Subject: Our own standard-size digital servo

We make radio sets, control horns and mounts for model cars and aircraft, and we buy in the servo that goes with them. Customers strip its gears when a linkage jams. We want our own standard-size digital servo, 50,000 a year, at a factory cost of 9 euros at most.

It has to fit what our customers already own. That means a 41 x 20.5 mm panel cut-out and four 4.6 mm grommet holes on 49.5 x 10 mm. The output axis lies 10.3 mm from the middle of that pattern. Horns have the 25-tooth spline, 5.9 mm across, with an M3 screw, and are 10 to 20 mm long. We have 32 mm below the mounting face and 18 mm above it. Mass is 55 g at most.

It runs from the receiver on 4.8 to 6 V. At 6 V we need 0.87 N·m at stall, 60 degrees in 0.2 s, and about 9 W of input at most. It should hold 1.5 kg on a 20 mm horn for long spells. The usual 1 to 2 ms pulses give 60 degrees each way, and some users program 80. Free play at the horn should stay under 1.5 degrees. A jam at full power, anywhere in the travel or at its ends, must break nothing. It will see dust and vibration. The lead is 300 mm long with the usual three-way plug at 2.54 mm, and a 20 N tug on it must not reach the joints inside.

We have moulding, die casting, presswork, turning, milling, gear cutting, sintering, heat treatment, plating, anodising and board assembly, with the usual suppliers of motors, bearings, fasteners, springs and cable. Our finest gear cutter is module 0.3. Our moulds hold about ±0.06 mm between features, and we can't grind holes under 3 mm.

# The design

**A narrow window for the ratio**

The jam sets the strength: 0.87 N·m at the horn. On the shortest horn, 10 mm, that is 87 N across the shaft. The lasting load is smaller: 1.5 kg x 9.81 x 0.02 m = 0.29 N·m, a third of stall.

I take a brushed iron-core motor, 17 mm across, with 5.7 mN·m and 1.5 A at stall and 14,200 rpm at 6 V. It draws 6 x 1.5 = 9 W. A brushless motor would run cooler and last longer, but it needs a third half-bridge and rotor sensing, and the cost aim rules that out.

I assume that 60 per cent of the motor's torque reaches the horn, or 88 per cent through each of four meshes, with the small losses in driver, fuse and lead counted in. The torque then asks for a ratio of at least 0.87 / (0.0057 x 0.6) = 254. The speed, 300 degrees a second, allows at most 14,200 x 6 / 300 = 284. I choose 51/9 x 49/11 x 35/10 x 32/11 = 257.

Three meshes would need about 6.4 to 1 each. With 11 teeth of module 0.5 on the last pinion, its wheel would be 35 mm across, and the case is about 17 mm wide inside. So there are four.

**Four meshes on three axes**

Two 15 mm wheels don't fit abreast, so every axis lies on the centre line. The output is at x = 10.3, a centre pin at -0.45 and a second pin at -9.47. The motor fits only at the far end, and its mesh and the next two all come out at 9.02 mm centres, so the second pin stands right above its shaft. A small bridge over the motor pinion carries that pin. The second wheel is a hat that covers the bridge, with its teeth on the brim. A flat wheel on the same stem would lie 3.6 mm higher and lift the gears above it. Unless the tabs moved up too, the horn end would then stand 19.2 mm above the mounting face, over the 18 allowed.

Tooth force over face and module, times about 4 for form and root radius, gives the root stresses at stall:

- Output: 0.87 / 0.008 = 109 N on 4.6 x 0.5, about 190 MPa.
- Third wheel: 0.34 / 0.007 = 49 N on 2.2 x 0.4, about 220 MPa.
- Second wheel: 0.11 / 0.00735 = 15 N on 1.5 x 0.3, about 130 MPa.
- First wheel: 0.028 / 0.00765 = 3.7 N on 1.5 x 0.3, about 33 MPa.

Acetal gears throughout would be cheapest, but they would strip at every mesh after the first. So the first wheel is moulded acetal, the second brass and the third tempered 42CrMo4. The output gear is 7075 aluminium, hard anodised. In steel it would weigh about 6.5 g more, which would put my upper estimate of 52 g for the servo over the 55 g limit. The pinions are brass, phosphor bronze and, for the last two, case-hardened 16MnCr5. We can't grind their 2 mm bores, so they take only a thin case after reaming.

Each compound gear is two pieces. The pinion's teeth are turned down to a stub, and the wheel has a bore of the same form, pressed on. The torque goes through teeth and doesn't depend on the press.

**Holding the output shaft**

The 87 N acts at z = 42.1. The upper support is a shielded 6 x 10 x 3 ball bearing centred at 37.2, and the lower journal is centred near 22.4. The bearing takes 87 x 19.7 / 14.8 = 116 N from the horn and up to 63 N from the teeth, within its static rating of about 220 N. Below, horn and tooth loads add to about 80 N at worst, under 6 MPa on a 5 mm sintered bush. That suits a slow swing, so I save the second ball bearing. A push on the horn lands on a collar of the deck after 0.1 mm. A pull goes through the bearing into the top case.

A hardened 2.5 mm pin in the output gear stops the travel at 95 degrees each way. At its radius of 5.3 mm it presses with 0.87 / 0.0053 = 164 N on blocks in the top case. At neutral it points away from the centre pin, so it never meets the third wheel.

**Gear seats in moulded nylon**

The case is glass-filled nylon (PA6-GF30), moulded in three parts with 1.2 mm walls and half a degree of draft. Two halves with a separate gear plate would add a piece between the pins and the outside. Instead the middle part has a deck, with gears above and motor below.

The third gear loads the centre pin with 109 + 49 = 158 N, and the pin's upper end takes about 100 N of it. Straight in the nylon, 2 mm wide and 1.5 deep, that is 33 MPa. A 4 mm brass bush halves it. A flanged 5 mm bush does the same in the deck.

Moulded centres wander by 0.06 mm, so the first three meshes stand 0.02 open and every wheel's teeth are thinned. I estimate 0.9 degrees of free play at the horn at middle tolerance. The last mesh is the tight one. Its 0.02 of tooth gap lets the centres close by 0.02 / (2 tan 20°) = 0.027, and the journals give about 0.02 more. That is about 0.05 against a possible 0.06, so the mould needs trimming on its first shots.

**Sensing, board and lead**

A 5 k potentiometer hangs under the deck on the output axis, turned through a small acetal coupler. A magnetic sensor wouldn't wear, but costs more. The potentiometer's 220 degrees cover the 190 between stops.

The board, 34.8 x 16.6 mm, lies flat under the motor, whose tabs are soldered straight through it. A smaller board under the potentiometer would need motor wires. The controller limits current to 1.6 A and, after 2 s of stall, cuts it to a third. Winding heat then falls to a ninth, about 1 W.

If the bridge shorts, a receiver battery can heat the thin lead until it burns: 6 V across about 0.3 Ω of battery, plug and lead is 20 A. So the plus line runs through a slow 2 A chip fuse, soldered on the board beside the lead's pads. It carries the 1.6 A of the limit, and ten times its rating opens it in a fraction of a second. A resettable fuse would trip early in a warm case, and a board with a shorted bridge is lost anyway.

The flat lead leaves through a TPU relief moulded on it. An inner flange takes the tug: 20 N on two lips of 1.0 x 2.9 mm is 3.4 MPa.

**Order of assembly**

The two lower bushes and the second pin go into the empty middle case, and the upper bush into the top case. The first gear slides in sideways, because the stem overhangs its rim, and the centre pin is pressed through it. Potentiometer, motor and board follow from below. The second gear drops on its pin. The ball bearing overlaps the third wheel, so output and third gear go down together, in mesh. Tongues 2.2 mm high guide the top case before the pins enter it. Four 2 x 30 screws from below clamp all three parts, and the same four open it for service.

**Check against the brief**

- Fit: met. The body is 40 x 20; the relief stands out 6.8 mm, so the lead end goes in first, tilted. Holes, axis, spline and screw are as given.
- Height: met, 28.5 mm below the mounting face and 15.6 above.
- Mass: not shown yet. 46.5 g is specified; I estimate up to 52 g with the full lead and the board's components, too near 55 for a guess. Both must be weighed before release.
- Stall torque: to be tested. 5.7 x 257 x 0.6 gives 0.88 N·m, a margin of one per cent on an assumed efficiency.
- Speed: likely missed. 60 degrees take 0.18 s before gear drag, and starting the 5 g rotor adds about 0.02 s. A lower ratio would cost stall torque, so a motor with a lighter rotor has to be found within 9 W, then tested.
- Input: 9 W at stall, with no margin, but the 1.6 A limit lets short peaks reach 9.6 W. That is over, so the limit must come down to 1.5 A. Supply of 4.8 to 6 V: met, as the logic runs on 3.3 V, with less torque at 4.8.
- Lasting 1.5 kg: to be tested for heat. It needs all of the third that the controller leaves, though gear friction helps to hold.
- Travel: met mechanically, 95 degrees to the stops against 80 asked. The software that turns 1 to 2 ms pulses into 60 degrees, or 80, still has to be written and tested.
- Free play: to be tested, as wide centres add to the 0.9 degrees.
- Jam: root stresses are about half of yield or less, but I estimate flank pressures of 825 MPa on the output gear and 1,260 on the third wheel, close to first yield. The second wheel sees about 650, past the 520 or so of half-hard brass, and needs a harder metal. To be tested by repeated stalls, and by running into both stops at full speed, where the rotor's momentum adds to the 164 N; how much must be worked out first.
- Dust and vibration: shielded bearing, greased 0.1 mm shaft gap and overlapping seams; to be tested.
- Lead: 300 mm and the plug, met; tug to be tested.
- Cost: not costed. The brushed motor, potentiometer, single ball bearing, moulded first wheel and moulded case serve it. Pieces, assembly and the moulds' share at 50,000 a year still have to be priced against the 9 euros.

Some weak spots stay open until the buyer has answered on them. There is no slip clutch, so a crash goes into the teeth. There is no water seal, and no guard against a supply above 6 V. The potentiometer's track wears. The fuse guards the lead against a short on the board, but not against one in the lead itself; that takes a fuse at the battery.

design.py (build123d, millimetres) builds the pieces and their assembly, and ends with product, the parts list, where each made piece names the folder of its shop programs. Its other words: bodies: what moves as one, the first standing still; joins: how the copies of a body hold; joints: a tree, each at 0 in the pose drawn; stops: copies that meet at the end of a range; couples: gears, screws, belts and cables; cables: drawn only; order: each copy with the way it comes from, and how far; show: about six seconds of the product at work; yearly: how many are made in a year; spec: the ratings, loads, sizes and flows of such a product; drives: what moves each axis; tools: tool points with their payload; tolerances: datums, sizes and fits that matter, by piece. Part 1 of 2:

FILE: design.py
"""Standard-size digital RC servo: three-part moulded case, four spur meshes, brushed motor, potentiometer and control board."""

import functools
import math

from build123d import *


# ---- Case, outside. Heights are from the base; the case parts and the gears are built at their heights in the product.
LENGTH, WIDTH, HEIGHT = 40, 20, 38.1
CORNER_R, DRAFT = 1.1, 0.5
LOWER_SEAM, UPPER_SEAM, SEAM_BREAK = 5, 25.2, 0.1
BASE_CHAMFER = 1.9
SHOULDER_Z, SHOULDER_R = 37.6, 0.8
SHOULDER_FROM, SHOULDER_TO = -1.2, 15.9  # the level stretch
MOTOR_END_Z, CABLE_END_Z = 33.6, 35.3
PAD_FOOT_Z, PAD_W, PAD_R, PAD_EDGE_R = 33.2, 17.3, 0.7, 0.25
PAD_LEAN, PAD_DRAFT = 31, 3
LABEL_PAD_FROM, LABEL_PAD_TO = -14.1, -1.4
OUTPUT_PAD_FROM, OUTPUT_PAD_TO = -0.2, 17.5
BUMP_R, BUMP_BLEND_R = 1.8, 0.6
GROOVE_W = OUTPUT_PAD_FROM - LABEL_PAD_TO
LABEL_L, LABEL_W, LABEL_R, LABEL_T, LABEL_X = 10.4, 15.8, 0.2, 0.1, -7.8
BOSS_FOOT_D, BOSS_NECK_D, BOSS_NECK_Z, BOSS_TOP_D, BOSS_Z = 13.2, 11.1, 39.7, 9.8, 40
# Standard servo mount: four holes on 49.5 x 10, for a 41 x 20.5 cut-out.
TAB_Z, TAB_T, TAB_SPAN, TAB_W, TAB_R = 28.5, 2.3, 54.6, 18, 0.9
MOUNT_PITCH_X, MOUNT_PITCH_Y, MOUNT_D, MOUNT_SLOT_W = 49.5, 10, 4.6, 2.6
TAB_RIB_SPAN, TAB_RIB_W, TAB_RIB_H, TAB_ROOT_R = 49.8, 2, 0.5, 0.3
SOFT_EDGE_R = 0.15  # on the tabs, their ribs and the boss
SCREW_INSET, RECESS_Z, RECESS_R = 2.2, 1.4, 2.1
SCREW_X, SCREW_Y = LENGTH / 2 - SCREW_INSET, WIDTH / 2 - SCREW_INSET
SCREW_SPOTS = [(i * SCREW_X, j * SCREW_Y) for i in (-1, 1) for j in (-1, 1)]

# ---- Gear train, 257 : 1. A gear is (module, teeth, profile shift)
MOTOR_PINION, FIRST_WHEEL = (0.3, 9, 0.4), (0.3, 51, -0.4)  # 0.3 is the finest hob
FIRST_PINION, SECOND_WHEEL = (0.3, 11, 0.45), (0.3, 49, -0.45)
SECOND_PINION, THIRD_WHEEL = (0.4, 10, 0.4), (0.4, 35, -0.4)
THIRD_PINION, OUTPUT_WHEEL = (0.5, 11, 0.4), (0.5, 32, -0.4)
PRESSURE_ANGLE = 20
ANODISE = 0.025  # the output gear's hard coat adds this to a tooth's thickness and to the lower journal's diameter
# The backlash comes off the wheels' teeth. With the centre allowance and the play of the journals it leaves the horn 0.9 degrees free.
BACKLASH = {FIRST_WHEEL: 0.05, SECOND_WHEEL: 0.03, THIRD_WHEEL: 0.02, OUTPUT_WHEEL: 0.02 + ANODISE}
OUTPUT_X = 10.3
CENTRE_X = OUTPUT_X - THIRD_PINION[0] * (THIRD_PINION[1] + OUTPUT_WHEEL[1]) / 2
CENTRE_ALLOWANCE = 0.02  # the first three meshes stand this much open, as their seats are moulded
MOTOR_X = CENTRE_X - MOTOR_PINION[0] * (MOTOR_PINION[1] + FIRST_WHEEL[1]) / 2 - CENTRE_ALLOWANCE  # the second pin stands above the motor
END_PLAY, LEAD_IN = 0.05, 0.15
PRESS, CRUSH, CRUSH_RIB_R = 0.04, 0.08, 0.3  # interference in metal and in acetal; it lies on tooth tips or on ribs only
MOTOR_PINION_Z, MOTOR_PINION_H, MOTOR_PINION_PRESS = 24.1, 2.1, 0.005  # the shaft's flat drives it; the light press only keeps it on
FIRST_Z, FIRST_FACE, FIRST_TOP, FIRST_STUB_D = 24.5, 1.5, 28.05, 3.5
SECOND_Z, SECOND_FACE, SECOND_STUB_D = 26.3, 1.5, 4.3
HAT_D, HAT_BORE, HAT_ROOF_Z, HAT_TOP = 9.9, 8.4, 29.9, 31.9
THIRD_Z, THIRD_FACE, THIRD_STUB_D = 33, 2.2, 5.8
PINION_TOP = THIRD_Z + THIRD_FACE

# ---- Gear pins. Each is pressed in below and slides in above; the centre pin bears 150 N at stall, and stands in two brass bushes
PIN_D = 2.005  # ISO 8734 dowels, 2 m6
GEAR_BORE, PIN_LEAD_IN, PIN_END_ROOM = PIN_D + 0.025, 0.2, 0.1
CENTRE_PIN_L, CENTRE_PIN_TOP, SECOND_PIN_L, SECOND_PIN_TOP = 14, 36.8, 10, 37.1
PIN_BUSH_PRESS, PIN_BUSH_PLAY, PIN_SEAT_PRESS, PIN_SEAT_PLAY = 0.005, 0.01, 0.02, 0.015  # on a pin: in brass, and in the case's plastic
DECK_SEAT_PRESS, BOSS_SEAT_PRESS = 0.06, 0.04  # of a bush in the case's plastic
LOWER_PIN_BUSH_D, LOWER_PIN_BUSH_Z, PIN_FLANGE_D, PIN_FLANGE_TOP = 5, 22.7, 5.8, FIRST_Z - 2 * END_PLAY
UPPER_PIN_BUSH_D, UPPER_PIN_BUSH_TOP = 4, CENTRE_PIN_TOP + PIN_END_ROOM

# ---- Output gear. The spline is the 25-tooth horn spline of standard servos, with an M3 horn screw.
SPLINE_TEETH, SPLINE_D, SPLINE_ROOT_D, SPLINE_LAND = 25, 5.9, 5.4, 0.12
SPLINE_Z, SHAFT_TOP, SPLINE_TIP_D, SPLINE_TIP_H, SPLINE_EDGE = 40.2, 44.1, 4.9, 1, 0.25
HORN_SCREW_D, HORN_MOUTH_D, HORN_THREAD_L, HORN_DRILL_D, HORN_DRILL_L = 3, 3.4, 5, 2.5, 6.3
OUTPUT_Z, OUTPUT_FACE, HUB_D = 28.1, 4.6, 6.6
THRUST_HUB_D, THRUST_Z, OUTPUT_END_PLAY = 8, 26.5, 0.1  # a push on the horn goes through this hub into the deck's collar
NECK_D, NECK_Z = 5.2, 39.7
BEARING_BORE, BEARING_D, BEARING_W, BEARING_Z = 6, 10, 3, 35.7  # MR106ZZ shielded ball bearing
JOURNAL_D = BEARING_BORE + 0.005  # k5
BEARING_PLAY, BEARING_CRUSH = 0.02, 0.08  # in its seat, and on the seat's six ribs
BUSH_BORE, BUSH_D, BUSH_L, BUSH_PLAY = 5, 8, 5, 0.02  # ISO 2795 sintered bush in the deck, 15 below the ball bearing
LOWER_JOURNAL_D, LOWER_JOURNAL_Z = BUSH_BORE - BUSH_PLAY - ANODISE, 20.7
COUPLER_L, COUPLER_W, COUPLER_R, COUPLER_PLAY, POCKET_H, BLADE_CRUSH = 3.8, 2.8, 1.1, 0.08, 3, 0.04
COUPLER_Z, COUPLER_TOP = LOWER_JOURNAL_Z + 0.1, LOWER_JOURNAL_Z + POCKET_H - 0.1
STOP_PIN_D, STOP_PIN_HOLE, STOP_PIN_L, STOP_PIN_R, STOP_PIN_Z, TRAVEL = 2.5, 2.485, 6, 5.3, 29.3, 95

# ---- Case, inside
WALL, SKIRT, TONGUE_T, TONGUE_H, TONGUE_PLAY = 1.2, 0.8, 0.6, 0.8, 0.05
UPPER_SKIRT, UPPER_TONGUE_T, UPPER_TONGUE_H, TONGUE_LEAD_IN = 0.9, 0.85, 2.2, 0.3  # the top case is guided before the pins enter it
RIM = SKIRT + TONGUE_PLAY + TONGUE_T  # the wall under a tongue of the bottom cover
COLUMN_R, SCREW_CLEAR_D, PILOT_D, PILOT_ENDS, INSIDE_R = 2, 2.2, 1.7, (32.6, 34.9), 0.4
DECK_UNDER, DECK_TOP = 22.6, 24
CEILING_Z, PIN_BOSS_Z, PIN_BOSS_WALL, SHAFT_HOLE_D, SHAFT_HOLE_Z = 36.8, 35.3, 1.1, 6.2, 39
STOP_FROM, STOP_TO, STOP_Z, STOP_WEB_T = 0.4, 3.8, 33.1, 0.75  # a stop block, along the pin's way from its end position
WHEEL_ROOM = 0.25
BRIDGE_D, BRIDGE_UNDER, BRIDGE_TOP, STEM_D = 7.8, 26.5, 27.5, 4.2
BUSH_Z, THRUST_BORE, WHEEL_SLIDE = DECK_TOP - BUSH_L, 5.4, 1
RIB_T, MOTOR_RIB_Z = 1, 15.2
SEAT_POSITION = 0.12  # the zone in which each moulded seat of the gear train lies, measured from the centre pin

# ---- Bought units, board and lead
MOTOR_D, MOTOR_L, MOTOR_BOSS_D, MOTOR_BOSS_H, MOTOR_SHAFT_D, MOTOR_FLAT = 17, 17, 6, 1.2, 1.5, 0.45  # the flat, from the axis
MOTOR_SCREW_D, MOTOR_SCREW_L, MOTOR_SCREW_PITCH, MOTOR_TAB_PITCH = 1.6, 3, 12, 12.6
POT_SIDE, POT_H, POT_PILOT_D, POT_PILOT_H, POT_SHAFT_D, POT_FLATS = 11, 4.5, 4.97, 1.5, 2, 1
POT_TOP, POT_FLOAT = BUSH_Z - 0.1, 0.2  # its rotor floats further than the output gear can move
POT_Z = POT_TOP - POT_H
POT_EAR_W, POT_EAR_T, POT_BOSS_W, POT_SCREW_PITCH, POT_SCREW_D, POT_SCREW_L = 3, 1, 3.8, 14.2, 1.6, 5
POT_SCREW_SPOTS = [(OUTPUT_X, side * POT_SCREW_PITCH / 2) for side in (-1, 1)]
POT_LUG_Y, POT_LUG_Z, POT_LUG_PITCH = -4.2, 12.4, 2.5
SCREW_D, SCREW_PITCH, CASE_SCREW_L, CASE_THREAD_L = 2, 0.6, 30, 9
BOARD_FROM, BOARD_TO, BOARD_W, BOARD_T, BOARD_Z = -17.8, 17, 16.6, 0.8, 3.6
BOARD_TOP, LEDGE_GAP = BOARD_Z + BOARD_T, 0.3
BOARD_CUT_X, BOARD_CUT_Y, BOARD_CUT_R = 15.4, 5.4, 1
PEG_X, PEG_Y, PEG_D, PEG_PLAY = 12.6, 7.9, 1, 0.2  # two pegs of the middle case place the board
MOTOR_PAD_HOLE, WIRE_PAD_HOLE = 1.7, 0.8
LEAD_PAD_X, LEAD_PAD_PITCH = 12.4, 2.2
FUSE_X, FUSE_L, FUSE_W, FUSE_H = LEAD_PAD_X - 3.6, 3.2, 1.6, 0.6  # chip fuse 1206 in the plus line, on the board's inner face
SOCKET_X, SOCKET_Y, SOCKET_W, SOCKET_L, SOCKET_H, SOCKET_PITCH = 7.6, 2.2, 5.4, 4.3, 1.4, 1.2  # JST ACH, three ways, on the board's outer face
WIRE_NOTCH_W, WIRE_NOTCH_Y = 3.8, 6.1
WIRE_D, POT_WIRE_D = 1.1, 0.6
PLUG_L, PLUG_W, PLUG_T, PLUG_PITCH = 14, 7.8, 2.6, 2.54  # three-way receiver plug at 2.54 pitch
PLUG_X, PLUG_Y = 19, 30
LEAD_WAY = [(30.6, 3.6, 2.3, 75), (36.5, 22, 0.7, 75), (30, PLUG_Y, 0.7, 180)]  # x, y, z and heading of its middle core

# ---- Strain relief, moulded on the lead
LEAD_Z, RELIEF_TIP_X = 2.7, 26.8
COLLAR_T, COLLAR_W, COLLAR_H = 1.3, 7.2, 3.9
NOSE_ROOT, NOSE_TIP = (5.8, 2.7), (4.8, 1.9)  # wide, high
NOTCH_W, NOTCH_H, NECK_SQUEEZE, FLANGE_T, FLANGE_H = 5.2, 2.4, 0.3, 1.2, 2.9

UP = (Align.CENTER, Align.CENTER, Align.MIN)


def slope(degrees):
    return math.tan(math.radians(degrees))


def tip_d(gear):
    module, teeth, shift = gear
    return module * (teeth + 2 + 2 * shift)


def root_d(gear):
    return tip_d(gear) - 4.5 * gear[0]


def level(z):
    return Plane.XY.offset(z)


def extrude_drafted(sketch=None, amount=0.0, taper=DRAFT, mode=Mode.ADD):
    """An extrusion along z whose walls lean in by taper, and stay true planes and cones."""
    solids = []
    for prism in extrude(sketch, amount, mode=Mode.PRIVATE).solids():
        start = prism.faces().sort_by(Axis.Z)[0 if amount > 0 else -1].center()
        walls = [f for f in prism.faces() if abs(f.normal_at().Z) < 0.5]
        solids.append(prism.draft(walls, Plane(start, z_dir=(0, 0, amount)), taper))
    add(solids, mode=mode)


def thinning(gear):
    return BACKLASH.get(gear, 0)


def teeth_outline(gear):
    """Involute teeth, one of them on +x."""
    module, teeth, shift = gear
    tip, root, base = tip_d(gear) / 2, root_d(gear) / 2, module * teeth / 2 * math.cos(math.radians(PRESSURE_ANGLE))
    roll = lambda r: math.sqrt((r / base) ** 2 - 1) - math.acos(base / r) if r > base else 0
    thick = module * (math.pi / 2 + 2 * shift * slope(PRESSURE_ANGLE)) - thinning(gear)
    half = lambda r: thick / (module * teeth) + roll(module * teeth / 2) - roll(r)
    spot = lambda r, a: Vector(r * math.cos(a), r * math.sin(a))
    foot = root + 0.2 * module  # below it the root is rounded
    start, pitch = max(foot, base), 2 * math.pi / teeth
    radii = [start + (tip - start) * (k / 4) ** 1.5 for k in range(5)]
    edges = []
    for mid in (k * pitch for k in range(teeth)):
        for side in (-1, 1):
            edges.append(Edge.make_spline([spot(r, mid + side * half(r)) for r in radii]))
            if start > foot:
                edges.append(Edge.make_line(spot(foot, mid + side * half(foot)), spot(start, mid + side * half(foot))))
        edges.append(Edge.make_three_point_arc(spot(tip, mid - half(tip)), spot(tip, mid), spot(tip, mid + half(tip))))
        edges.append(Edge.make_three_point_arc(spot(foot, mid + half(foot)), spot(root, mid + pitch / 2), spot(foot, mid + pitch - half(foot))))
    face = Face(Wire(edges))
    return face if face.normal_at().Z > 0 else -face


def stub_minor_d(pinion):
    return round(root_d(pinion) + 0.7 * pinion[0], 1)


def stub_bore(pinion, stub_d, press=PRESS):
    """A wheel's bore: the form of its pinion's turned-down teeth, tight on their tips."""
    with BuildSketch() as bore:
        add(teeth_outline(pinion))
        Circle((stub_d - press) / 2, mode=Mode.INTERSECT)
        Circle(stub_minor_d(pinion) / 2)
    return bore.sketch


def case_plan(z, inset=0.0):
    """The case's outline at height z: widest at the lower seam, drafted away from it."""
    inset += abs(z - LOWER_SEAM) * slope(DRAFT)
    with BuildSketch(level(z)) as plan:
        RectangleRounded(LENGTH - 2 * inset, WIDTH - 2 * inset, max(CORNER_R - inset, 0.3))
    return plan.sketch


def room_plan(z, column_r=COLUMN_R):
    """The room inside the walls at height z, less the four screw columns."""
    inset = WALL + abs(z - LOWER_SEAM) * slope(DRAFT)
    with BuildSketch(level(z)) as plan:
        Rectangle(LENGTH - 2 * inset, WIDTH - 2 * inset)
        with GridLocations(2 * (SCREW_X + column_r), 2 * (SCREW_Y + column_r), 2, 2):
            RectangleRounded(4 * column_r, 4 * column_r, column_r, mode=Mode.SUBTRACT)
        fillet([v for v in plan.vertices() if abs(v.X) > LENGTH / 2 - inset - 0.01 or abs(v.Y) > WIDTH / 2 - inset - 0.01], INSIDE_R + 0.1)
    return plan.sketch


def tongue_plan(z, play=0.0):
    """The tongues along the four walls at a seam; with play, the rebates that take them."""
    skirt, thick = (SKIRT, TONGUE_T) if z == LOWER_SEAM else (UPPER_SKIRT, UPPER_TONGUE_T)
    inset = abs(z - LOWER_SEAM) * slope(DRAFT) + skirt + TONGUE_PLAY
    outer, inner = inset - play, inset + thick
    with BuildSketch(level(z)) as plan:
        Rectangle(2 * (SCREW_X - COLUMN_R - 0.5 + play), WIDTH - 2 * outer)
        Rectangle(LENGTH - 2 * outer, 2 * (SCREW_Y - COLUMN_R - 0.5 + play))
        Rectangle(LENGTH - 2 * inner, WIDTH - 2 * inner, mode=Mode.SUBTRACT)
    return plan.sketch


def shoulder_profile(drop=0.0):
    """The top case seen from the side, without its pads."""
    end = LENGTH / 2
    crest = [(end, CABLE_END_Z), (SHOULDER_TO, SHOULDER_Z), (SHOULDER_FROM, SHOULDER_Z), (-end, MOTOR_END_Z)]
    with BuildSketch(Plane.XZ) as side:
        Polygon((-end, 0), (end, 0), *[(x, z - drop) for x, z in crest], align=None)
    return side.sketch


def shoulder_rim(body):
    """The edges where the shoulder meets the four walls."""
    return [e for e in body.edges().filter_by_position(Axis.Z, MOTOR_END_Z - 2, HEIGHT) if abs(e.center().Y) > WIDTH / 4 or abs(e.center().X) > SCREW_X]


def pad_sections(x0, x1, lean0, lean1, top=HEIGHT, width=PAD_W, foot=PAD_FOOT_Z):
    """Foot and top of a pad whose top runs from x0 to x1; its ends lean by lean0 and lean1."""
    sections = []
    for z in (foot, top):
        a, b = x0 - (top - z) * slope(lean0), x1 + (top - z) * slope(lean1)
        with BuildSketch(level(z)) as section:
            with Locations(((a + b) / 2, 0)):
                RectangleRounded(b - a, width + 2 * (top - z) * slope(PAD_DRAFT), PAD_R)
        sections.append(section.sketch)
    return sections


@functools.cache
def top_room():
    """The hollow of the top case, with its bosses and stop blocks left standing."""
    plan = room_plan(UPPER_SEAM)
    size = plan.bounding_box().size
    with BuildPart() as room:
        with BuildSketch(level(UPPER_SEAM)):
            Rectangle(size.X, size.Y)
        extrude_drafted(amount=SHOULDER_Z - UPPER_SEAM)
        extrude(shoulder_profile(WALL), WIDTH, both=True, mode=Mode.INTERSECT)
        fillet(shoulder_rim(room), INSIDE_R)
        extrude_drafted(plan, SHOULDER_Z - UPPER_SEAM, mode=Mode.INTERSECT)
        loft(pad_sections(LABEL_PAD_FROM + WALL / 2, LABEL_PAD_TO - WALL, PAD_LEAN, PAD_DRAFT, CEILING_Z, PAD_W - 2 * WALL))
        loft(pad_sections(OUTPUT_PAD_FROM + WALL, SCREW_X - COLUMN_R - 0.5, PAD_DRAFT, PAD_DRAFT, CEILING_Z, PAD_W - 2 * WALL))
        with BuildSketch(level(STOP_Z - 0.2)):  # the end wall is hollowed a little for the output gear
            with Locations((OUTPUT_X, 0)):
                Circle(tip_d(OUTPUT_WHEEL) / 2 + WHEEL_ROOM)
        extrude_drafted(amount=UPPER_SEAM - STOP_Z + 0.2, taper=-DRAFT)
        with BuildSketch(level(PIN_BOSS_Z)):
            for x, seat_d in ((CENTRE_X, UPPER_PIN_BUSH_D), (MOTOR_X, PIN_D)):
                with Locations((x, 0)):
                    Circle(seat_d / 2 + PIN_BOSS_WALL)
        extrude_drafted(amount=HEIGHT - PIN_BOSS_Z, taper=-5, mode=Mode.SUBTRACT)
        with BuildSketch(level(BEARING_Z)):
            with Locations((OUTPUT_X, 0)):
                Circle(BEARING_D / 2 + WALL)
        extrude(amount=HEIGHT - BEARING_Z, mode=Mode.SUBTRACT)
        # at each end of its travel the stop pin beds in a block that two webs tie to the wall; it bears the stall torque
        with BuildSketch(level(STOP_Z)):
            for side in (-1, 1):
                with Locations(Location((OUTPUT_X, 0), side * TRAVEL)):
                    with Locations((BEARING_D / 2, side * (STOP_FROM + STOP_TO) / 2)):
                        Rectangle(WIDTH / 2, STOP_TO - STOP_FROM, align=(Align.MIN, Align.CENTER))
                    with Locations((STOP_PIN_R, 0)):
                        Circle(STOP_PIN_D / 2, mode=Mode.SUBTRACT)
                    with Locations((STOP_PIN_R + STOP_PIN_D / 2 + 0.1, side * (STOP_FROM + STOP_TO) / 2)):
                        RectangleRounded(WIDTH / 2, STOP_TO - STOP_FROM - 2 * STOP_WEB_T, INSIDE_R, align=(Align.MIN, Align.CENTER), mode=Mode.SUBTRACT)
        extrude(amount=HEIGHT - STOP_Z, mode=Mode.SUBTRACT)
    return room.part


def make_top_case():
    room, tab_top = top_room(), TAB_Z + TAB_T
    with BuildPart() as label_pad:
        loft(pad_sections(LABEL_PAD_FROM, LABEL_PAD_TO, PAD_LEAN, PAD_DRAFT))
        with BuildSketch(level(CEILING_Z)):
            with Locations((LABEL_PAD_TO, 0)):
                Circle(BUMP_R)
        extrude(amount=HEIGHT - CEILING_Z)
        roots = [e for e in label_pad.edges().filter_by_position(Axis.Z, CEILING_Z + 0.3, HEIGHT - 0.3) if abs(abs(e.center().Y) - BUMP_R) < 0.1 and e.center().X > LABEL_X]
        fillet(roots, BUMP_BLEND_R)
        fillet(label_pad.edges().group_by(Axis.Z)[-1], PAD_EDGE_R)
    with BuildPart() as output_pad:
        loft(pad_sections(OUTPUT_PAD_FROM, OUTPUT_PAD_TO, PAD_DRAFT, PAD_LEAN, foot=CABLE_END_Z + 0.3))
        with Locations((LABEL_PAD_TO, 0, HEIGHT)):
            Hole(BUMP_R + GROOVE_W)
        fillet(output_pad.edges().group_by(Axis.Z)[-1], PAD_EDGE_R)
    with BuildPart() as tabs:  # the mounting tabs and their open holes
        with BuildSketch(level(TAB_Z)):
            RectangleRounded(TAB_SPAN, TAB_W, TAB_R)
        extrude_drafted(amount=TAB_T)
        fillet(tabs.edges().group_by(Axis.Z)[-1], SOFT_EDGE_R)
        with BuildSketch(level(TAB_Z)):
            with GridLocations(MOUNT_PITCH_X, MOUNT_PITCH_Y, 2, 2):
                Circle(MOUNT_D / 2)
            with GridLocations(TAB_SPAN, MOUNT_PITCH_Y, 2, 2):
                Rectangle(MOUNT_D, MOUNT_SLOT_W)
        extrude_drafted(amount=TAB_T + 0.1, taper=-DRAFT, mode=Mode.SUBTRACT)
    with BuildPart() as ribs:
        with BuildSketch(level(tab_top)):
            SlotOverall(TAB_RIB_SPAN, TAB_RIB_W)
        extrude_drafted(amount=TAB_RIB_H, taper=10)
        fillet(ribs.edges().group_by(Axis.Z)[-1], SOFT_EDGE_R)
    with BuildPart() as case:
        extrude_drafted(case_plan(UPPER_SEAM), HEIGHT - UPPER_SEAM)
        extrude(shoulder_profile(), WIDTH, both=True, mode=Mode.INTERSECT)
        fillet(shoulder_rim(case), SHOULDER_R)
        add([label_pad.part, output_pad.part])
        # output boss
        with BuildSketch(Plane.XZ.shift_origin((OUTPUT_X, 0, 0))) as boss:
            Polygon((0, HEIGHT), (BOSS_FOOT_D / 2, HEIGHT), (BOSS_NECK_D / 2, BOSS_NECK_Z), (BOSS_TOP_D / 2, BOSS_NECK_Z), (BOSS_TOP_D / 2, BOSS_Z), (0, BOSS_Z), align=None)
            fillet([step.sort_by(Axis.X)[-1] for step in boss.vertices().group_by(Axis.Y)[1:]], SOFT_EDGE_R)
        revolve(axis=Axis((OUTPUT_X, 0, 0), (0, 0, 1)))
        add(tabs.part)
        roots = case.edges().filter_by(Axis.Y).filter_by_position(Axis.Z, tab_top, tab_top).filter_by_position(Axis.X, -LENGTH / 2, LENGTH / 2)
        root_x = max(e.center().X for e in roots)
        with BuildSketch(Plane.XZ):  # a blend above each tab
            with Locations((0, tab_top)):
                Rectangle(2 * (root_x + TAB_ROOT_R), 2 * TAB_ROOT_R)
            with Locations((0, tab_top + TAB_ROOT_R)), GridLocations(2 * (root_x + TAB_ROOT_R), 0, 2, 1):
                Circle(TAB_ROOT_R, mode=Mode.SUBTRACT)
        extrude(amount=TAB_W / 2 - 0.2, both=True)
        with BuildSketch(Plane.XZ):  # under the tabs the end walls are drafted the other way
            Polygon((root_x, TAB_Z), (root_x - (TAB_Z - UPPER_SEAM) * slope(DRAFT), UPPER_SEAM), (LENGTH / 2, UPPER_SEAM), (LENGTH / 2, TAB_Z), align=None)
            mirror(about=Plane.YZ)
        extrude(amount=WIDTH / 2, both=True, mode=Mode.SUBTRACT)
        add(ribs.part)
        with BuildSketch(level(HEIGHT)):
            with Locations((LABEL_X, 0)):
                RectangleRounded(LABEL_L + 0.2, LABEL_W + 0.2, LABEL_R)
        extrude(amount=-LABEL_T, mode=Mode.SUBTRACT)
        # inside
        add(room, mode=Mode.SUBTRACT)
        extrude(tongue_plan(UPPER_SEAM, TONGUE_PLAY), UPPER_TONGUE_H + 0.1, mode=Mode.SUBTRACT)
        # the ball bearing's seat: six ribs grip and centre the outer ring
        seat_r, rib_tip_r = (BEARING_D + BEARING_PLAY) / 2, (BEARING_D - BEARING_CRUSH) / 2
        with BuildSketch(level(BEARING_Z)):
            with Locations((OUTPUT_X, 0)):
                Circle(seat_r)
                with PolarLocations(rib_tip_r + 2 * CRUSH_RIB_R, 6, 30):
                    Circle(2 * CRUSH_RIB_R, mode=Mode.SUBTRACT)
        extrude(amount=BEARING_W, mode=Mode.SUBTRACT)
        with BuildSketch(Plane.XZ.shift_origin((OUTPUT_X, 0, 0))):
            Polygon((0, BEARING_Z), (seat_r + 0.3, BEARING_Z), (seat_r - 0.6, BEARING_Z + 0.9), (seat_r - 0.6, SHAFT_HOLE_Z), (SHAFT_HOLE_D / 2 + 0.2, SHAFT_HOLE_Z),
                    (SHAFT_HOLE_D / 2, SHAFT_HOLE_Z + 0.2), (SHAFT_HOLE_D / 2, BOSS_Z), (0, BOSS_Z), align=None)
        revolve(axis=Axis((OUTPUT_X, 0, 0), (0, 0, 1)), mode=Mode.SUBTRACT)
        # seats for the upper pin bush and the second pin
        for x, d, lead_in, floor in ((CENTRE_X, UPPER_PIN_BUSH_D - BOSS_SEAT_PRESS, 0.1, UPPER_PIN_BUSH_TOP), (MOTOR_X, PIN_D + PIN_SEAT_PLAY, PIN_LEAD_IN, SECOND_PIN_TOP + PIN_END_ROOM)):
            with Locations((x, 0, PIN_BOSS_Z)):
                Cylinder(d / 2, floor - PIN_BOSS_Z, align=UP, mode=Mode.SUBTRACT)
                Cone(d / 2 + lead_in, d / 2, lead_in, align=UP, mode=Mode.SUBTRACT)
        for x, y in SCREW_SPOTS:
            with BuildSketch(level(UPPER_SEAM)):
                with Locations((x, y)):
                    Circle(PILOT_D / 2)
            extrude_drafted(amount=PILOT_ENDS[x > 0] - UPPER_SEAM, mode=Mode.SUBTRACT)
            with Locations((x, y, UPPER_SEAM)):
                Cone(SCREW_CLEAR_D / 2, PILOT_D / 2 - 0.1, 0.6, align=UP, mode=Mode.SUBTRACT)
    return case.part


@functools.cache
def middle_room():
    """The hollow under the deck, with the motor's cradle and the seats of the lower bush and the potentiometer left standing."""
    with BuildPart() as cradle:
        with BuildSketch(level(MOTOR_RIB_Z)):
            with Locations((MOTOR_X, 0)):
                Circle(MOTOR_D / 2 + 0.2 + RIB_T)
        extrude_drafted(amount=DECK_TOP - MOTOR_RIB_Z, taper=-DRAFT)
        with BuildSketch(level(MOTOR_RIB_Z)):
            with Locations((MOTOR_X, 0)):
                Circle(MOTOR_D / 2 + 0.2)
        extrude_drafted(amount=DECK_TOP - MOTOR_RIB_Z, mode=Mode.SUBTRACT)
        split(bisect_by=Plane((MOTOR_X + 1.5, 0, MOTOR_RIB_Z), z_dir=(1, 0, slope(DRAFT))))
    with BuildPart() as seat:
        with BuildSketch(level(POT_Z + POT_EAR_T)):  # two bosses carry the potentiometer's ears, and clock its square body
            with Locations((OUTPUT_X, 0)):
                Rectangle(POT_BOSS_W, WIDTH)
        extrude_drafted(amount=DECK_TOP - POT_Z - POT_EAR_T, taper=-DRAFT)
        with BuildSketch(level(BUSH_Z)):
            with Locations((OUTPUT_X, 0)):
                Rectangle(POT_SIDE, POT_SIDE + 0.05)
        extrude_drafted(amount=-POT_H, taper=-DRAFT, mode=Mode.SUBTRACT)
        with BuildSketch(level(BUSH_Z)):
            with Locations((OUTPUT_X, 0)):
                Circle(BUSH_D / 2 + WALL)
            with Locations((CENTRE_X, 0)):
                Rectangle(LENGTH / 2 - CENTRE_X, RIB_T, align=(Align.MIN, Align.CENTER))
        extrude_drafted(amount=DECK_TOP - BUSH_Z, taper=-DRAFT)
    with BuildPart() as room:
        extrude_drafted(room_plan(LOWER_SEAM, COLUMN_R + 0.2), DECK_UNDER - LOWER_SEAM)
        fillet(room.edges().group_by(Axis.Z)[-1], INSIDE_R - 0.1)
        add([cradle.part, seat.part], mode=Mode.SUBTRACT)
    return room.part


def bridge_hollow():
    """The motor pinion's room under the bridge."""
    with BuildPart() as hollow:
        with BuildSketch(level(DECK_TOP)):
            with Locations((MOTOR_X, 0)):
                Circle(MOTOR_BOSS_D / 2 - 0.05)
        extrude_drafted(amount=BRIDGE_UNDER - DECK_TOP, taper=3)
    return hollow.part


def thrust_collar():
    """It stands over the lower bush and bears the output gear's hub; it is cut back so that the first wheel can slide in."""
    top = THRUST_Z - OUTPUT_END_PLAY
    with BuildPart() as collar:
        with BuildSketch(Plane.XZ.shift_origin((OUTPUT_X, 0, 0))):
            Polygon((THRUST_BORE / 2, DECK_TOP), (BUSH_D / 2 + WALL + 0.2, DECK_TOP), (THRUST_HUB_D / 2 + 0.3, top), (THRUST_BORE / 2 + 0.1, top), align=None)
        revolve(axis=Axis((OUTPUT_X, 0, 0), (0, 0, 1)))
        with BuildSketch(level(DECK_TOP)):
            with Locations((CENTRE_X + WHEEL_SLIDE, 0)):
                Circle(tip_d(FIRST_WHEEL) / 2 + 0.15)
        extrude_drafted(amount=THRUST_Z - DECK_TOP, taper=-DRAFT, mode=Mode.SUBTRACT)
    return collar.part


def board_posts():
    """A rib on each side wall; the board lies against its foot, with a notch round its peg."""
    web_z = LOWER_SEAM + TONGUE_H + 0.2
    with BuildPart() as posts:
        with BuildSketch(level(BOARD_TOP)):
            with Locations((PEG_X, PEG_Y + PEG_D / 2 + 0.05)):
                Rectangle(PEG_D + 0.1, 2 * PEG_D, align=(Align.CENTER, Align.MAX))
        extrude_drafted(amount=DECK_UNDER + 0.5 - BOARD_TOP, taper=-DRAFT)
        with BuildSketch(level(web_z)):
            with Locations((PEG_X, PEG_Y)):
                Rectangle(RIB_T, WALL, align=(Align.CENTER, Align.MIN))
        extrude_drafted(amount=DECK_UNDER + 0.5 - web_z, taper=-DRAFT)
        with Locations((PEG_X, PEG_Y, BOARD_Z - 0.2)):
            Cylinder(PEG_D / 2, BOARD_T + 0.2, align=UP)
        chamfer(posts.edges().group_by(Axis.Z)[0], 0.2)
        mirror(about=Plane.XZ)
    return posts.part


def make_middle_case():
    room, hollow, collar, posts, wheel_r = middle_room(), bridge_hollow(), thrust_collar(), board_posts(), tip_d(FIRST_WHEEL) / 2
    tongue_size = tongue_plan(UPPER_SEAM).bounding_box().size
    with BuildPart() as tongues:
        with BuildSketch(level(UPPER_SEAM)):
            Rectangle(tongue_size.X, tongue_size.Y)
        extrude(amount=UPPER_TONGUE_H)
        chamfer(tongues.edges().group_by(Axis.Z)[-1], TONGUE_LEAD_IN)
        extrude(tongue_plan(UPPER_SEAM), UPPER_TONGUE_H, mode=Mode.INTERSECT)
    with BuildPart() as case:
        extrude_drafted(case_plan(LOWER_SEAM), UPPER_SEAM - LOWER_SEAM)
        chamfer(case.edges().group_by(Axis.Z)[-1], SEAM_BREAK)
        # inside
        add(room, mode=Mode.SUBTRACT)
        extrude(room_plan(UPPER_SEAM), DECK_TOP - UPPER_SEAM, mode=Mode.SUBTRACT)
        add(tongues.part)
        extrude(tongue_plan(UPPER_SEAM), DECK_TOP - UPPER_SEAM)
        extrude(tongue_plan(LOWER_SEAM, TONGUE_PLAY), TONGUE_H + 0.1, mode=Mode.SUBTRACT)
        add(posts)
        # the finger that closes the strain relief's notch
        with BuildSketch(level(LEAD_Z + NOTCH_H / 2)):
            with Locations((LENGTH / 2 - 0.05, 0)):
                Rectangle(WALL - 0.05, NOTCH_W - 0.1, align=(Align.MAX, Align.CENTER))
        extrude(amount=LOWER_SEAM + TONGUE_H + 0.1 - LEAD_Z - NOTCH_H / 2)
        # bridge over the motor pinion, open toward the first wheel; its stem carries the second pin
        with BuildSketch(level(DECK_TOP)):
            with Locations((MOTOR_X, 0)):
                Circle(BRIDGE_D / 2)
            with Locations((CENTRE_X, 0)):
                Circle(wheel_r + 0.3, mode=Mode.SUBTRACT)
        extrude_drafted(amount=BRIDGE_TOP - DECK_TOP)
        with BuildSketch(level(DECK_UNDER)):
            with Locations((MOTOR_X, 0)):
                Circle(MOTOR_BOSS_D / 2 + 0.03)
        extrude(amount=DECK_TOP - DECK_UNDER, mode=Mode.SUBTRACT)
        add(hollow, mode=Mode.SUBTRACT)
        with BuildSketch(level(BRIDGE_UNDER)):
            with Locations((MOTOR_X, 0)):
                Circle(STEM_D / 2)
        extrude_drafted(amount=HAT_ROOF_Z - 2 * END_PLAY - BRIDGE_UNDER)
        with Locations((MOTOR_X, 0, HAT_ROOF_Z - 2 * END_PLAY)):
            CounterSinkHole((PIN_D - PIN_SEAT_PRESS) / 2, PIN_D / 2 + LEAD_IN, HAT_ROOF_Z - 2 * END_PLAY - SECOND_PIN_TOP + SECOND_PIN_L, 90)
        # seats for the lower pin bush, from above, and for the output's lower bush, from below against the collar
        seat_r = (LOWER_PIN_BUSH_D - DECK_SEAT_PRESS) / 2
        with Locations((CENTRE_X, 0, DECK_UNDER)):
            Cylinder(seat_r, DECK_TOP - DECK_UNDER, align=UP, mode=Mode.SUBTRACT)
        with Locations((CENTRE_X, 0, DECK_TOP - 0.1)):
            Cone(seat_r, seat_r + 0.1, 0.1, align=UP, mode=Mode.SUBTRACT)
        with Locations((CENTRE_X + 0.3, 0, DECK_UNDER)):  # the centre pin stops on this pad of the rib
            Cylinder(0.4, CENTRE_PIN_TOP - CENTRE_PIN_L - DECK_UNDER, align=UP)
        with Locations(Location((OUTPUT_X, 0, BUSH_Z), (180, 0, 0))):
            CounterSinkHole((BUSH_D - DECK_SEAT_PRESS) / 2, BUSH_D / 2 + 0.3, BUSH_L, 90)
        add(collar)
        # screw holes
        with Locations(*[Location((x, y, POT_Z + POT_EAR_T), (180, 0, 0)) for x, y in POT_SCREW_SPOTS]):
            CounterSinkHole(0.42 * POT_SCREW_D, POT_SCREW_D / 2 + 0.1, POT_SCREW_L + 1, 60)
        with Locations((MOTOR_X, 0, DECK_TOP)), GridLocations(0, MOTOR_SCREW_PITCH, 1, 2):
            Hole(MOTOR_SCREW_D / 2 + 0.1, DECK_TOP - DECK_UNDER)
        with BuildSketch(level(UPPER_SEAM)):
            with Locations(*SCREW_SPOTS):
                Circle(SCREW_CLEAR_D / 2)
        extrude_drafted(amount=LOWER_SEAM - UPPER_SEAM, taper=-DRAFT, mode=Mode.SUBTRACT)
    return case.part


def relief_notch(past=1.0):
    with BuildPart() as notch:
        with BuildSketch(level(LEAD_Z - NOTCH_H / 2)):
            with Locations((LENGTH / 2 - 2 * WALL, 0)):
                Rectangle(2 * WALL + past, NOTCH_W, align=(Align.MIN, Align.CENTER))
        extrude_drafted(amount=LOWER_SEAM, taper=-DRAFT)
    return notch.part


def make_bottom_cover():
    notch = relief_notch()
    with BuildPart() as room:
        with BuildSketch(level(LOWER_SEAM)):
            Rectangle(LENGTH - 2 * WALL, WIDTH - 2 * WALL)
        extrude_drafted(amount=WALL - LOWER_SEAM)
        chamfer(room.edges().group_by(Axis.Z)[0], WALL)
        # corner blocks over the recesses: the board lies on two, and clears the two at the end where the motor carries it
        block_r = RECESS_R + RIB_T
        for r, top, ends in ((block_r, BOARD_Z, [1]), (block_r, BOARD_Z - LEDGE_GAP, [-1]), (COLUMN_R, LOWER_SEAM, [-1, 1])):
            with BuildSketch(level(top)):
                with Locations(*[(end * (SCREW_X + r), 0) for end in ends]), GridLocations(0, 2 * (SCREW_Y + r), 1, 2):
                    RectangleRounded(4 * r, 4 * r, r)
            extrude_drafted(amount=-top, taper=-DRAFT, mode=Mode.SUBTRACT)
    with BuildPart() as cover:
        extrude_drafted(case_plan(LOWER_SEAM), BASE_CHAMFER - LOWER_SEAM)
        chamfer(cover.edges().group_by(Axis.Z)[-1], SEAM_BREAK)
        loft([case_plan(BASE_CHAMFER), case_plan(0, BASE_CHAMFER)])
        with BuildSketch():
            with GridLocations(2 * (SCREW_X + RECESS_R), 2 * (SCREW_Y + RECESS_R), 2, 2):
                RectangleRounded(4 * RECESS_R, 4 * RECESS_R, RECESS_R)
        extrude_drafted(amount=RECESS_Z, taper=3, mode=Mode.SUBTRACT)
        # inside
        add(room.part, mode=Mode.SUBTRACT)
        extrude(tongue_plan(LOWER_SEAM), TONGUE_H)
        extrude(tongue_plan(LOWER_SEAM), WALL + 0.5 - LOWER_SEAM)
        with BuildSketch(level(RECESS_Z)):
            with Locations(*SCREW_SPOTS):
                Circle(SCREW_CLEAR_D / 2)
        extrude_drafted(amount=LOWER_SEAM - RECESS_Z, taper=-DRAFT, mode=Mode.SUBTRACT)
        # notch for the strain relief's neck, and room for its flange
        add(notch, mode=Mode.SUBTRACT)
        with BuildSketch(level(LEAD_Z - NOTCH_H / 2)):
            with Locations((LENGTH / 2 - RIM, 0)):
                Rectangle(FLANGE_T + 0.3, COLLAR_W + 0.2, align=(Align.MAX, Align.CENTER))
        extrude(amount=WALL, mode=Mode.SUBTRACT)
    return cover.part


def make_label():
    with BuildPart() as label:
        with BuildSketch():
            RectangleRounded(LABEL_L, LABEL_W, LABEL_R)
        extrude(amount=LABEL_T)
    return label.part


def lead_stretch(past=0.0):
    """The flat three-core lead where the strain relief is moulded on it, and bonds to its PVC."""
    with BuildPart() as lead:
        with BuildSketch(Plane.YZ.offset(-RIM - FLANGE_T - past)):
            with GridLocations(WIRE_D, 0, 3, 1):
                Circle(WIRE_D / 2)
            Rectangle(2 * WIRE_D, 0.7 * WIRE_D)
        extrude(amount=RELIEF_TIP_X - LENGTH / 2 + RIM + FLANGE_T + 2 * past)
    return lead.part


def make_strain_relief():
    """Its origin is on the lead's axis, in the case's end face."""
    lead = lead_stretch()
    with BuildPart() as relief:
        with BuildSketch(Plane.YZ):
            RectangleRounded(COLLAR_W, COLLAR_H, 0.8)
        extrude(amount=COLLAR_T)
        fillet(relief.edges().group_by(Axis.X)[-1], 0.35)
        for x, (wide, high) in ((COLLAR_T, NOSE_ROOT), (RELIEF_TIP_X - LENGTH / 2, NOSE_TIP)):
            with BuildSketch(Plane.YZ.offset(x)):
                RectangleRounded(wide, high, 0.7)
        loft()
        # the neck that the case squeezes, and the inner flange that takes a pull on the lead
        with BuildSketch(Plane.YZ):
            RectangleRounded(NOTCH_W, NOTCH_H + NECK_SQUEEZE, 0.2)
        extrude(amount=-RIM)
        with BuildSketch(Plane.YZ.offset(-RIM)):
            with Locations((0, (FLANGE_H - NOTCH_H) / 2)):
                RectangleRounded(COLLAR_W, FLANGE_H, 0.5)
        extrude(amount=-FLANGE_T)
        add(lead, mode=Mode.SUBTRACT)
    return relief.part


# ---- Gears. Each is built about its own axis
def pinion(gear, z0, z1, stub):
    """stub: (diameter, free end, shoulder) of the turned-down teeth that the wheel is pressed on."""
    d, end, shoulder = stub
    inward = math.copysign(LEAD_IN, shoulder - end)
    with BuildPart() as part:
        with BuildSketch(level(z0)):
            add(teeth_outline(gear))
            Circle(GEAR_BORE / 2, mode=Mode.SUBTRACT)
        extrude(amount=z1 - z0)
        with BuildSketch(Plane.XZ):
            Polygon((d / 2 - LEAD_IN, end), (d / 2, end + inward), (d / 2, shoulder), (tip_d(gear), shoulder), (tip_d(gear), end), align=None)
        revolve(mode=Mode.SUBTRACT)
    return part.part


def wheel(gear, z, face, on, stub_d, press=PRESS):
    teeth, bore = teeth_outline(gear), stub_bore(on, stub_d, press)
    with BuildPart() as part:
        with BuildSketch(level(z)):
            add(teeth)
            add(bore, mode=Mode.SUBTRACT)
        extrude(amount=face)
    return part.part


# (gear, from, to, stub)
FIRST_PINION_SIZES = (FIRST_PINION, FIRST_Z - END_PLAY, FIRST_TOP, (FIRST_STUB_D, FIRST_Z - END_PLAY, FIRST_Z + FIRST_FACE))
SECOND_PINION_SIZES = (SECOND_PINION, HAT_ROOF_Z - END_PLAY, PINION_TOP, (SECOND_STUB_D, HAT_ROOF_Z - END_PLAY, HAT_TOP))
THIRD_PINION_SIZES = (THIRD_PINION, FIRST_TOP + END_PLAY, PINION_TOP, (THIRD_STUB_D, PINION_TOP, THIRD_Z))


def motor_pinion_bore():
    with BuildSketch() as bore:
        Circle((MOTOR_SHAFT_D - MOTOR_PINION_PRESS) / 2)
        with Locations((MOTOR_FLAT, 0)):
            Rectangle(MOTOR_SHAFT_D, MOTOR_SHAFT_D, align=(Align.MIN, Align.CENTER), mode=Mode.SUBTRACT)
    return bore.sketch


def make_motor_pinion():
    teeth, bore = teeth_outline(MOTOR_PINION), motor_pinion_bore()
    with BuildPart() as part:
        with BuildSketch(level(MOTOR_PINION_Z)):
            add(teeth)
            add(bore, mode=Mode.SUBTRACT)
        extrude(amount=MOTOR_PINION_H)
    return part.part


def make_first_pinion():
    return pinion(*FIRST_PINION_SIZES)


def make_second_pinion():
    return pinion(*SECOND_PINION_SIZES)


def make_third_pinion():
    return pinion(*THIRD_PINION_SIZES)


def make_first_wheel():
    return wheel(FIRST_WHEEL, FIRST_Z, FIRST_FACE, FIRST_PINION, FIRST_STUB_D, CRUSH)


def make_third_wheel():
    return wheel(THIRD_WHEEL, THIRD_Z, THIRD_FACE, THIRD_PINION, THIRD_STUB_D)


def make_second_wheel():
    """A hat that covers the bridge, so that its teeth lie just above the first wheel."""
    teeth, bore = teeth_outline(SECOND_WHEEL), stub_bore(SECOND_PINION, SECOND_STUB_D)
    with BuildPart() as hat:
        with BuildSketch(level(SECOND_Z)):
            add(teeth)
        extrude(amount=SECOND_FACE)
        with BuildSketch(level(SECOND_Z)):
            Circle(HAT_D / 2)
            add(bore, mode=Mode.SUBTRACT)
        extrude(amount=HAT_TOP - SECOND_Z)
        with BuildSketch(level(SECOND_Z)):
            Circle(HAT_BORE / 2)
        extrude(amount=HAT_ROOF_Z - SECOND_Z, mode=Mode.SUBTRACT)
    return hat.part


def spline_corners():
    """Straight-sided serrations with a small land at tip and root; a gap lies on +x."""
    pitch, tip, corners = 2 * math.pi / SPLINE_TEETH, SPLINE_D, []
    for mid in ((k + 0.5) * pitch for k in range(SPLINE_TEETH)):
        for r, a in ((SPLINE_ROOT_D / 2, SPLINE_LAND / SPLINE_ROOT_D - pitch / 2), (tip / 2, -SPLINE_LAND / tip), (tip / 2, SPLINE_LAND / tip), (SPLINE_ROOT_D / 2, pitch / 2 - SPLINE_LAND / SPLINE_ROOT_D)):
            corners.append((r * math.cos(mid + a), r * math.sin(mid + a)))
    return corners

def make_output_gear():
    wheel_teeth, spline_teeth = teeth_outline(OUTPUT_WHEEL), spline_corners()
    spline_r, journal_r, lower_r = SPLINE_D / 2, JOURNAL_D / 2, LOWER_JOURNAL_D / 2
    with BuildPart() as gear:
        with BuildSketch(level(SPLINE_Z)):
            Polygon(*spline_teeth, align=None)
        extrude(amount=SHAFT_TOP - SPLINE_Z)
        with BuildSketch(Plane.XZ):  # lead-in for the horn
            Polygon((SPLINE_TIP_D / 2, SHAFT_TOP), (2 * spline_r - SPLINE_TIP_D / 2, SHAFT_TOP - 2 * SPLINE_TIP_H), (2 * spline_r, SHAFT_TOP), align=None)
            Polygon((spline_r - SPLINE_EDGE, SPLINE_Z), (spline_r + SPLINE_EDGE, SPLINE_Z), (spline_r + SPLINE_EDGE, SPLINE_Z + 2 * SPLINE_EDGE), align=None)
        revolve(mode=Mode.SUBTRACT)
        with BuildSketch(Plane.XZ):  # lower journal, thrust hub, hub, bearing journal and neck
            Polygon((0, LOWER_JOURNAL_Z), (lower_r - LEAD_IN, LOWER_JOURNAL_Z), (lower_r, LOWER_JOURNAL_Z + 2 * LEAD_IN), (lower_r, THRUST_Z), (THRUST_HUB_D / 2, THRUST_Z),
                    (THRUST_HUB_D / 2, OUTPUT_Z), (HUB_D / 2, OUTPUT_Z), (HUB_D / 2, BEARING_Z), (journal_r, BEARING_Z), (journal_r, NECK_Z - 0.2), (spline_r, NECK_Z),
                    (NECK_D / 2, NECK_Z), (NECK_D / 2, SPLINE_Z), (0, SPLINE_Z), align=None)
        revolve()
        with BuildSketch(level(OUTPUT_Z)):
            add(wheel_teeth, rotation=180 / OUTPUT_WHEEL[1])
            with Locations((STOP_PIN_R, 0)):
                Circle(STOP_PIN_HOLE / 2, mode=Mode.SUBTRACT)
        extrude(amount=OUTPUT_FACE)
        with BuildSketch(level(LOWER_JOURNAL_Z)):
            RectangleRounded(COUPLER_W, COUPLER_L, COUPLER_R)
        extrude(amount=POCKET_H, mode=Mode.SUBTRACT)
        drilled = SHAFT_TOP - HORN_DRILL_L
        with BuildSketch(Plane.XZ):
            Polygon((0, SHAFT_TOP), (0, drilled - HORN_DRILL_D / 2 * slope(31)), (HORN_DRILL_D / 2, drilled), (HORN_DRILL_D / 2, SHAFT_TOP - HORN_THREAD_L),
                    (HORN_SCREW_D / 2, SHAFT_TOP - HORN_THREAD_L), (HORN_SCREW_D / 2, SHAFT_TOP - (HORN_MOUTH_D - HORN_SCREW_D) / 2), (HORN_MOUTH_D / 2, SHAFT_TOP), align=None)
        revolve(mode=Mode.SUBTRACT)
    return gear.part


def make_lower_pin_bush():
    """Pressed in the deck down to its flange, on which the first gear runs."""
    bore_r, r = (PIN_D - PIN_BUSH_PRESS) / 2, LOWER_PIN_BUSH_D / 2
    with BuildPart() as bush:
        with BuildSketch(Plane.XZ):
            Polygon((bore_r, LOWER_PIN_BUSH_Z), (r - 0.1, LOWER_PIN_BUSH_Z), (r, LOWER_PIN_BUSH_Z + 0.1), (r, DECK_TOP), (PIN_FLANGE_D / 2, DECK_TOP), (PIN_FLANGE_D / 2, PIN_FLANGE_TOP),
                    (bore_r + 0.1, PIN_FLANGE_TOP), (bore_r, PIN_FLANGE_TOP - 0.1), align=None)
        revolve()
    return bush.part


def make_upper_pin_bush():
    """Pressed in the top case, down to the floor of its seat."""
    bore_r, r = (PIN_D + PIN_BUSH_PLAY) / 2, UPPER_PIN_BUSH_D / 2
    with BuildPart() as bush:
        with BuildSketch(Plane.XZ):
            Polygon((bore_r + PIN_LEAD_IN, PIN_BOSS_Z), (r, PIN_BOSS_Z), (r, UPPER_PIN_BUSH_TOP - 0.1), (r - 0.1, UPPER_PIN_BUSH_TOP), (bore_r, UPPER_PIN_BUSH_TOP),
                    (bore_r, PIN_BOSS_Z + PIN_LEAD_IN), align=None)
        revolve()
    return bush.part


def crush_rib(root, tip):
    """A round rib between two heights, with a lead-in at its tip."""
    with BuildPart() as rib:
        with BuildSketch(level(root)):
            Circle(CRUSH_RIB_R)
        extrude(amount=tip - root)
        chamfer(rib.edges().group_by(Axis.Z)[-1 if tip > root else 0], CRUSH_RIB_R / 2)
    return rib.part


def make_coupler():
    """Keyed in the output gear's pocket; its slot takes the flats of the potentiometer's shaft between light ribs, which leave no play but let them slide."""
    outer_rib, slot_rib = crush_rib(COUPLER_Z, COUPLER_TOP - 0.3), crush_rib(COUPLER_TOP, COUPLER_Z + 0.3)
    with BuildPart() as coupler:
        with BuildSketch(level(COUPLER_Z)):
            RectangleRounded(COUPLER_W - COUPLER_PLAY, COUPLER_L - COUPLER_PLAY, COUPLER_R)
            Rectangle(POT_FLATS + COUPLER_PLAY, POT_SHAFT_D + 0.1, mode=Mode.SUBTRACT)
        extrude(amount=COUPLER_TOP - COUPLER_Z)
        chamfer(coupler.faces().sort_by(Axis.Z)[-1].outer_wire().edges(), 0.2)
        chamfer(coupler.faces().sort_by(Axis.Z)[0].inner_wires()[0].edges(), 0.25)
        proud = CRUSH - 2 * CRUSH_RIB_R
        with GridLocations(COUPLER_W + proud, COUPLER_L / 3, 2, 2):
            add(outer_rib)
        with GridLocations(0, COUPLER_L + proud, 1, 2):
            add(outer_rib)
        with GridLocations(POT_FLATS - BLADE_CRUSH + 2 * CRUSH_RIB_R, 0.6 * POT_SHAFT_D, 2, 2):
            add(slot_rib)
    return coupler.part


# ---- Control board
MOTOR_PADS = [(MOTOR_X, side * MOTOR_TAB_PITCH / 2) for side in (1, -1)]
LEAD_PADS = [(LEAD_PAD_X, k * LEAD_PAD_PITCH) for k in (-1, 0, 1)]  # ground, plus, signal


def board_outline():
    with BuildSketch() as outline:
        with Locations(((BOARD_FROM + BOARD_TO) / 2, 0)):
            Rectangle(BOARD_TO - BOARD_FROM, BOARD_W)
        with GridLocations(2 * BOARD_CUT_X + 6, 2 * BOARD_CUT_Y + 6, 2, 2):
            RectangleRounded(6, 6, BOARD_CUT_R, mode=Mode.SUBTRACT)
        with Locations((PEG_X, 0)), GridLocations(0, 2 * (PEG_Y + 1), 1, 2):
            SlotCenterToCenter(2, PEG_D + PEG_PLAY, rotation=90, mode=Mode.SUBTRACT)
        with Locations((SOCKET_X, WIRE_NOTCH_Y)):  # the potentiometer's lead passes here
            RectangleRounded(WIRE_NOTCH_W, 6, 0.5, align=(Align.CENTER, Align.MIN), mode=Mode.SUBTRACT)
    return outline.sketch


def make_control_board():
    outline = board_outline()
    with BuildPart() as board:
        extrude(outline, BOARD_T)
        with Locations(*MOTOR_PADS):
            Hole(MOTOR_PAD_HOLE / 2)
        with Locations(*LEAD_PADS):
            Hole(WIRE_PAD_HOLE / 2)
    return board.part


# ---- Bought parts
MOTOR_Z = DECK_UNDER - MOTOR_L


def make_motor_can():
    with BuildPart() as can:
        with Locations((0, 0, MOTOR_Z)):
            Cylinder(MOTOR_D / 2, MOTOR_L, align=UP)
        fillet(can.edges().group_by(Axis.Z)[-1], 0.6)
        with Locations((0, 0, MOTOR_Z - 0.9)):
            Cylinder(MOTOR_BOSS_D / 2, MOTOR_L + 0.9 + MOTOR_BOSS_H, align=UP)
        with Locations((0, 0, BOARD_TOP)), GridLocations(0, MOTOR_TAB_PITCH, 1, 2):  # feet and solder tabs
            Box(3, 1.8, MOTOR_Z - BOARD_TOP, align=UP)
            Box(1.5, 0.4, 2 * (BOARD_T + 0.8))
        with Locations((0, 0, MOTOR_Z + 1.5)):  # the armature's room inside the magnets
            Cylinder(6.1, MOTOR_L - 4, align=UP, mode=Mode.SUBTRACT)
        with Locations((0, 0, DECK_UNDER + MOTOR_BOSS_H)):
            Hole(MOTOR_SHAFT_D / 2 + 0.02, MOTOR_L + MOTOR_BOSS_H + 0.3)
        with Locations((0, 0, DECK_UNDER)), GridLocations(0, MOTOR_SCREW_PITCH, 1, 2):
            Hole(MOTOR_SCREW_D / 2, 2.3)
    return can.part


def make_motor_rotor():
    with BuildPart() as rotor:
        with Locations((0, 0, MOTOR_Z - 0.25)):
            Cylinder(MOTOR_SHAFT_D / 2, MOTOR_PINION_Z + MOTOR_PINION_H - MOTOR_Z + 0.25, align=UP)
        chamfer(rotor.edges().group_by(Axis.Z)[-1], 0.1)
        with Locations((MOTOR_FLAT, 0, MOTOR_PINION_Z)):  # the pinion stops at the end of the flat
            Box(MOTOR_SHAFT_D, MOTOR_SHAFT_D, MOTOR_PINION_H, align=(Align.MIN, Align.CENTER, Align.MIN), mode=Mode.SUBTRACT)
        with Locations((0, 0, MOTOR_Z + 1.55)):
            Cylinder(1.8, MOTOR_L - 4.1, align=UP)
        with Locations((0, 0, MOTOR_Z + 4.5)):
            Cylinder(5.8, MOTOR_L - 7.5, align=UP)
    return rotor.part


def make_potentiometer():
    """Its pilot enters the lower bush, so that it is in line with the output gear."""
    with BuildPart() as pot:
        with BuildSketch(level(POT_Z)):
            RectangleRounded(POT_SIDE, POT_SIDE, 0.8)
        extrude(amount=POT_H)
        with BuildSketch(level(POT_Z)):
            SlotCenterToCenter(POT_SCREW_PITCH, POT_EAR_W, rotation=90)
            with GridLocations(0, POT_SCREW_PITCH, 1, 2):
                Circle(POT_SCREW_D / 2 + 0.1, mode=Mode.SUBTRACT)
        extrude(amount=POT_EAR_T)
        with Locations((0, 0, POT_TOP)):
            Cylinder(POT_PILOT_D / 2, POT_PILOT_H, align=UP)
        chamfer(pot.edges().group_by(Axis.Z)[-1], 0.2)
        with Locations((0, POT_LUG_Y, POT_LUG_Z)), GridLocations(POT_LUG_PITCH, 0, 3, 1):
            Box(1.2, 0.4, POT_Z - POT_LUG_Z, align=UP)
        with Locations((0, 0, POT_TOP + POT_PILOT_H)):
            Hole(POT_SHAFT_D / 2 + 0.02, POT_PILOT_H + POT_H - 1.5)
        with Locations((0, 0, POT_Z + 1.5 - POT_FLOAT)):
            Cylinder(4.2, 1.5 + 2 * POT_FLOAT, align=UP, mode=Mode.SUBTRACT)
    return pot.part


def make_potentiometer_shaft():
    with BuildPart() as shaft:
        with Locations((0, 0, POT_Z + 1.5)):
            Cylinder(4, 1.5, align=UP)
            Cylinder(POT_SHAFT_D / 2, COUPLER_TOP - 0.4 - POT_Z - 1.5, align=UP)
        chamfer(shaft.edges().group_by(Axis.Z)[-1], 0.2)
        with Locations((0, 0, POT_TOP + POT_PILOT_H)), GridLocations(POT_FLATS + 2, 0, 2, 1):
            Box(2, 2 * POT_SHAFT_D, 2 * POCKET_H, align=UP, mode=Mode.SUBTRACT)
    return shaft.part


def make_fuse():
    with BuildPart() as fuse:
        Box(FUSE_L, FUSE_W, FUSE_H, align=UP)
    return fuse.part


def socket_well(grip=0.0):
    """The plug's outline, open toward the wires; the key on one side lets it in one way only."""
    with BuildSketch(level(-SOCKET_H)) as well:
        with Locations((0, SOCKET_L / 2)):
            Rectangle(SOCKET_W - 1.2 + grip, SOCKET_L - 1.3, align=(Align.CENTER, Align.MAX))
            with Locations((0, -0.6)):
                Rectangle(SOCKET_W / 2 - 0.3, 0.8, align=(Align.MIN, Align.MAX))
    return well.sketch


def make_potentiometer_socket():
    """It hangs under z = 0, and takes its plug from below."""
    # The contacts of socket and plug are left off
    well = socket_well()
    with BuildPart() as socket:
        Box(SOCKET_W, SOCKET_L, SOCKET_H, align=(Align.CENTER, Align.CENTER, Align.MAX))
        extrude(well, SOCKET_H - 0.25, mode=Mode.SUBTRACT)
    return socket.part


def make_potentiometer_plug():
    outline = socket_well(PRESS)
    with BuildPart() as plug:
        extrude(outline, SOCKET_H - 0.25)
    return plug.part


def make_lower_bush():
    with BuildPart() as bush:
        with BuildSketch():
            Circle(BUSH_D / 2)
            Circle(BUSH_BORE / 2, mode=Mode.SUBTRACT)
        extrude(amount=BUSH_L)
        chamfer(bush.edges().filter_by(GeomType.CIRCLE), 0.25)
    return bush.part


def bearing_ring(bore, outside):
    # The balls, their cage and the shields are drawn as part of the outer ring
    with BuildPart() as ring:
        with BuildSketch():
            Circle(outside / 2)
            Circle(bore / 2, mode=Mode.SUBTRACT)
        extrude(amount=BEARING_W)
        chamfer(ring.edges().filter_by(GeomType.CIRCLE), LEAD_IN)
    return ring.part


def make_bearing_inner():
    return bearing_ring(BEARING_BORE, 7.2)


def make_bearing_outer():
    return bearing_ring(7.26, BEARING_D)


def pin(d, length):
    with BuildPart() as part:
        Cylinder(d / 2, length, align=UP)
        chamfer(part.edges().filter_by(GeomType.CIRCLE), d / 10)
    return part.part


def make_centre_pin():
    return pin(PIN_D, CENTRE_PIN_L)


def make_second_pin():
    return pin(PIN_D, SECOND_PIN_L)


def make_stop_pin():
    return pin(STOP_PIN_D, STOP_PIN_L)
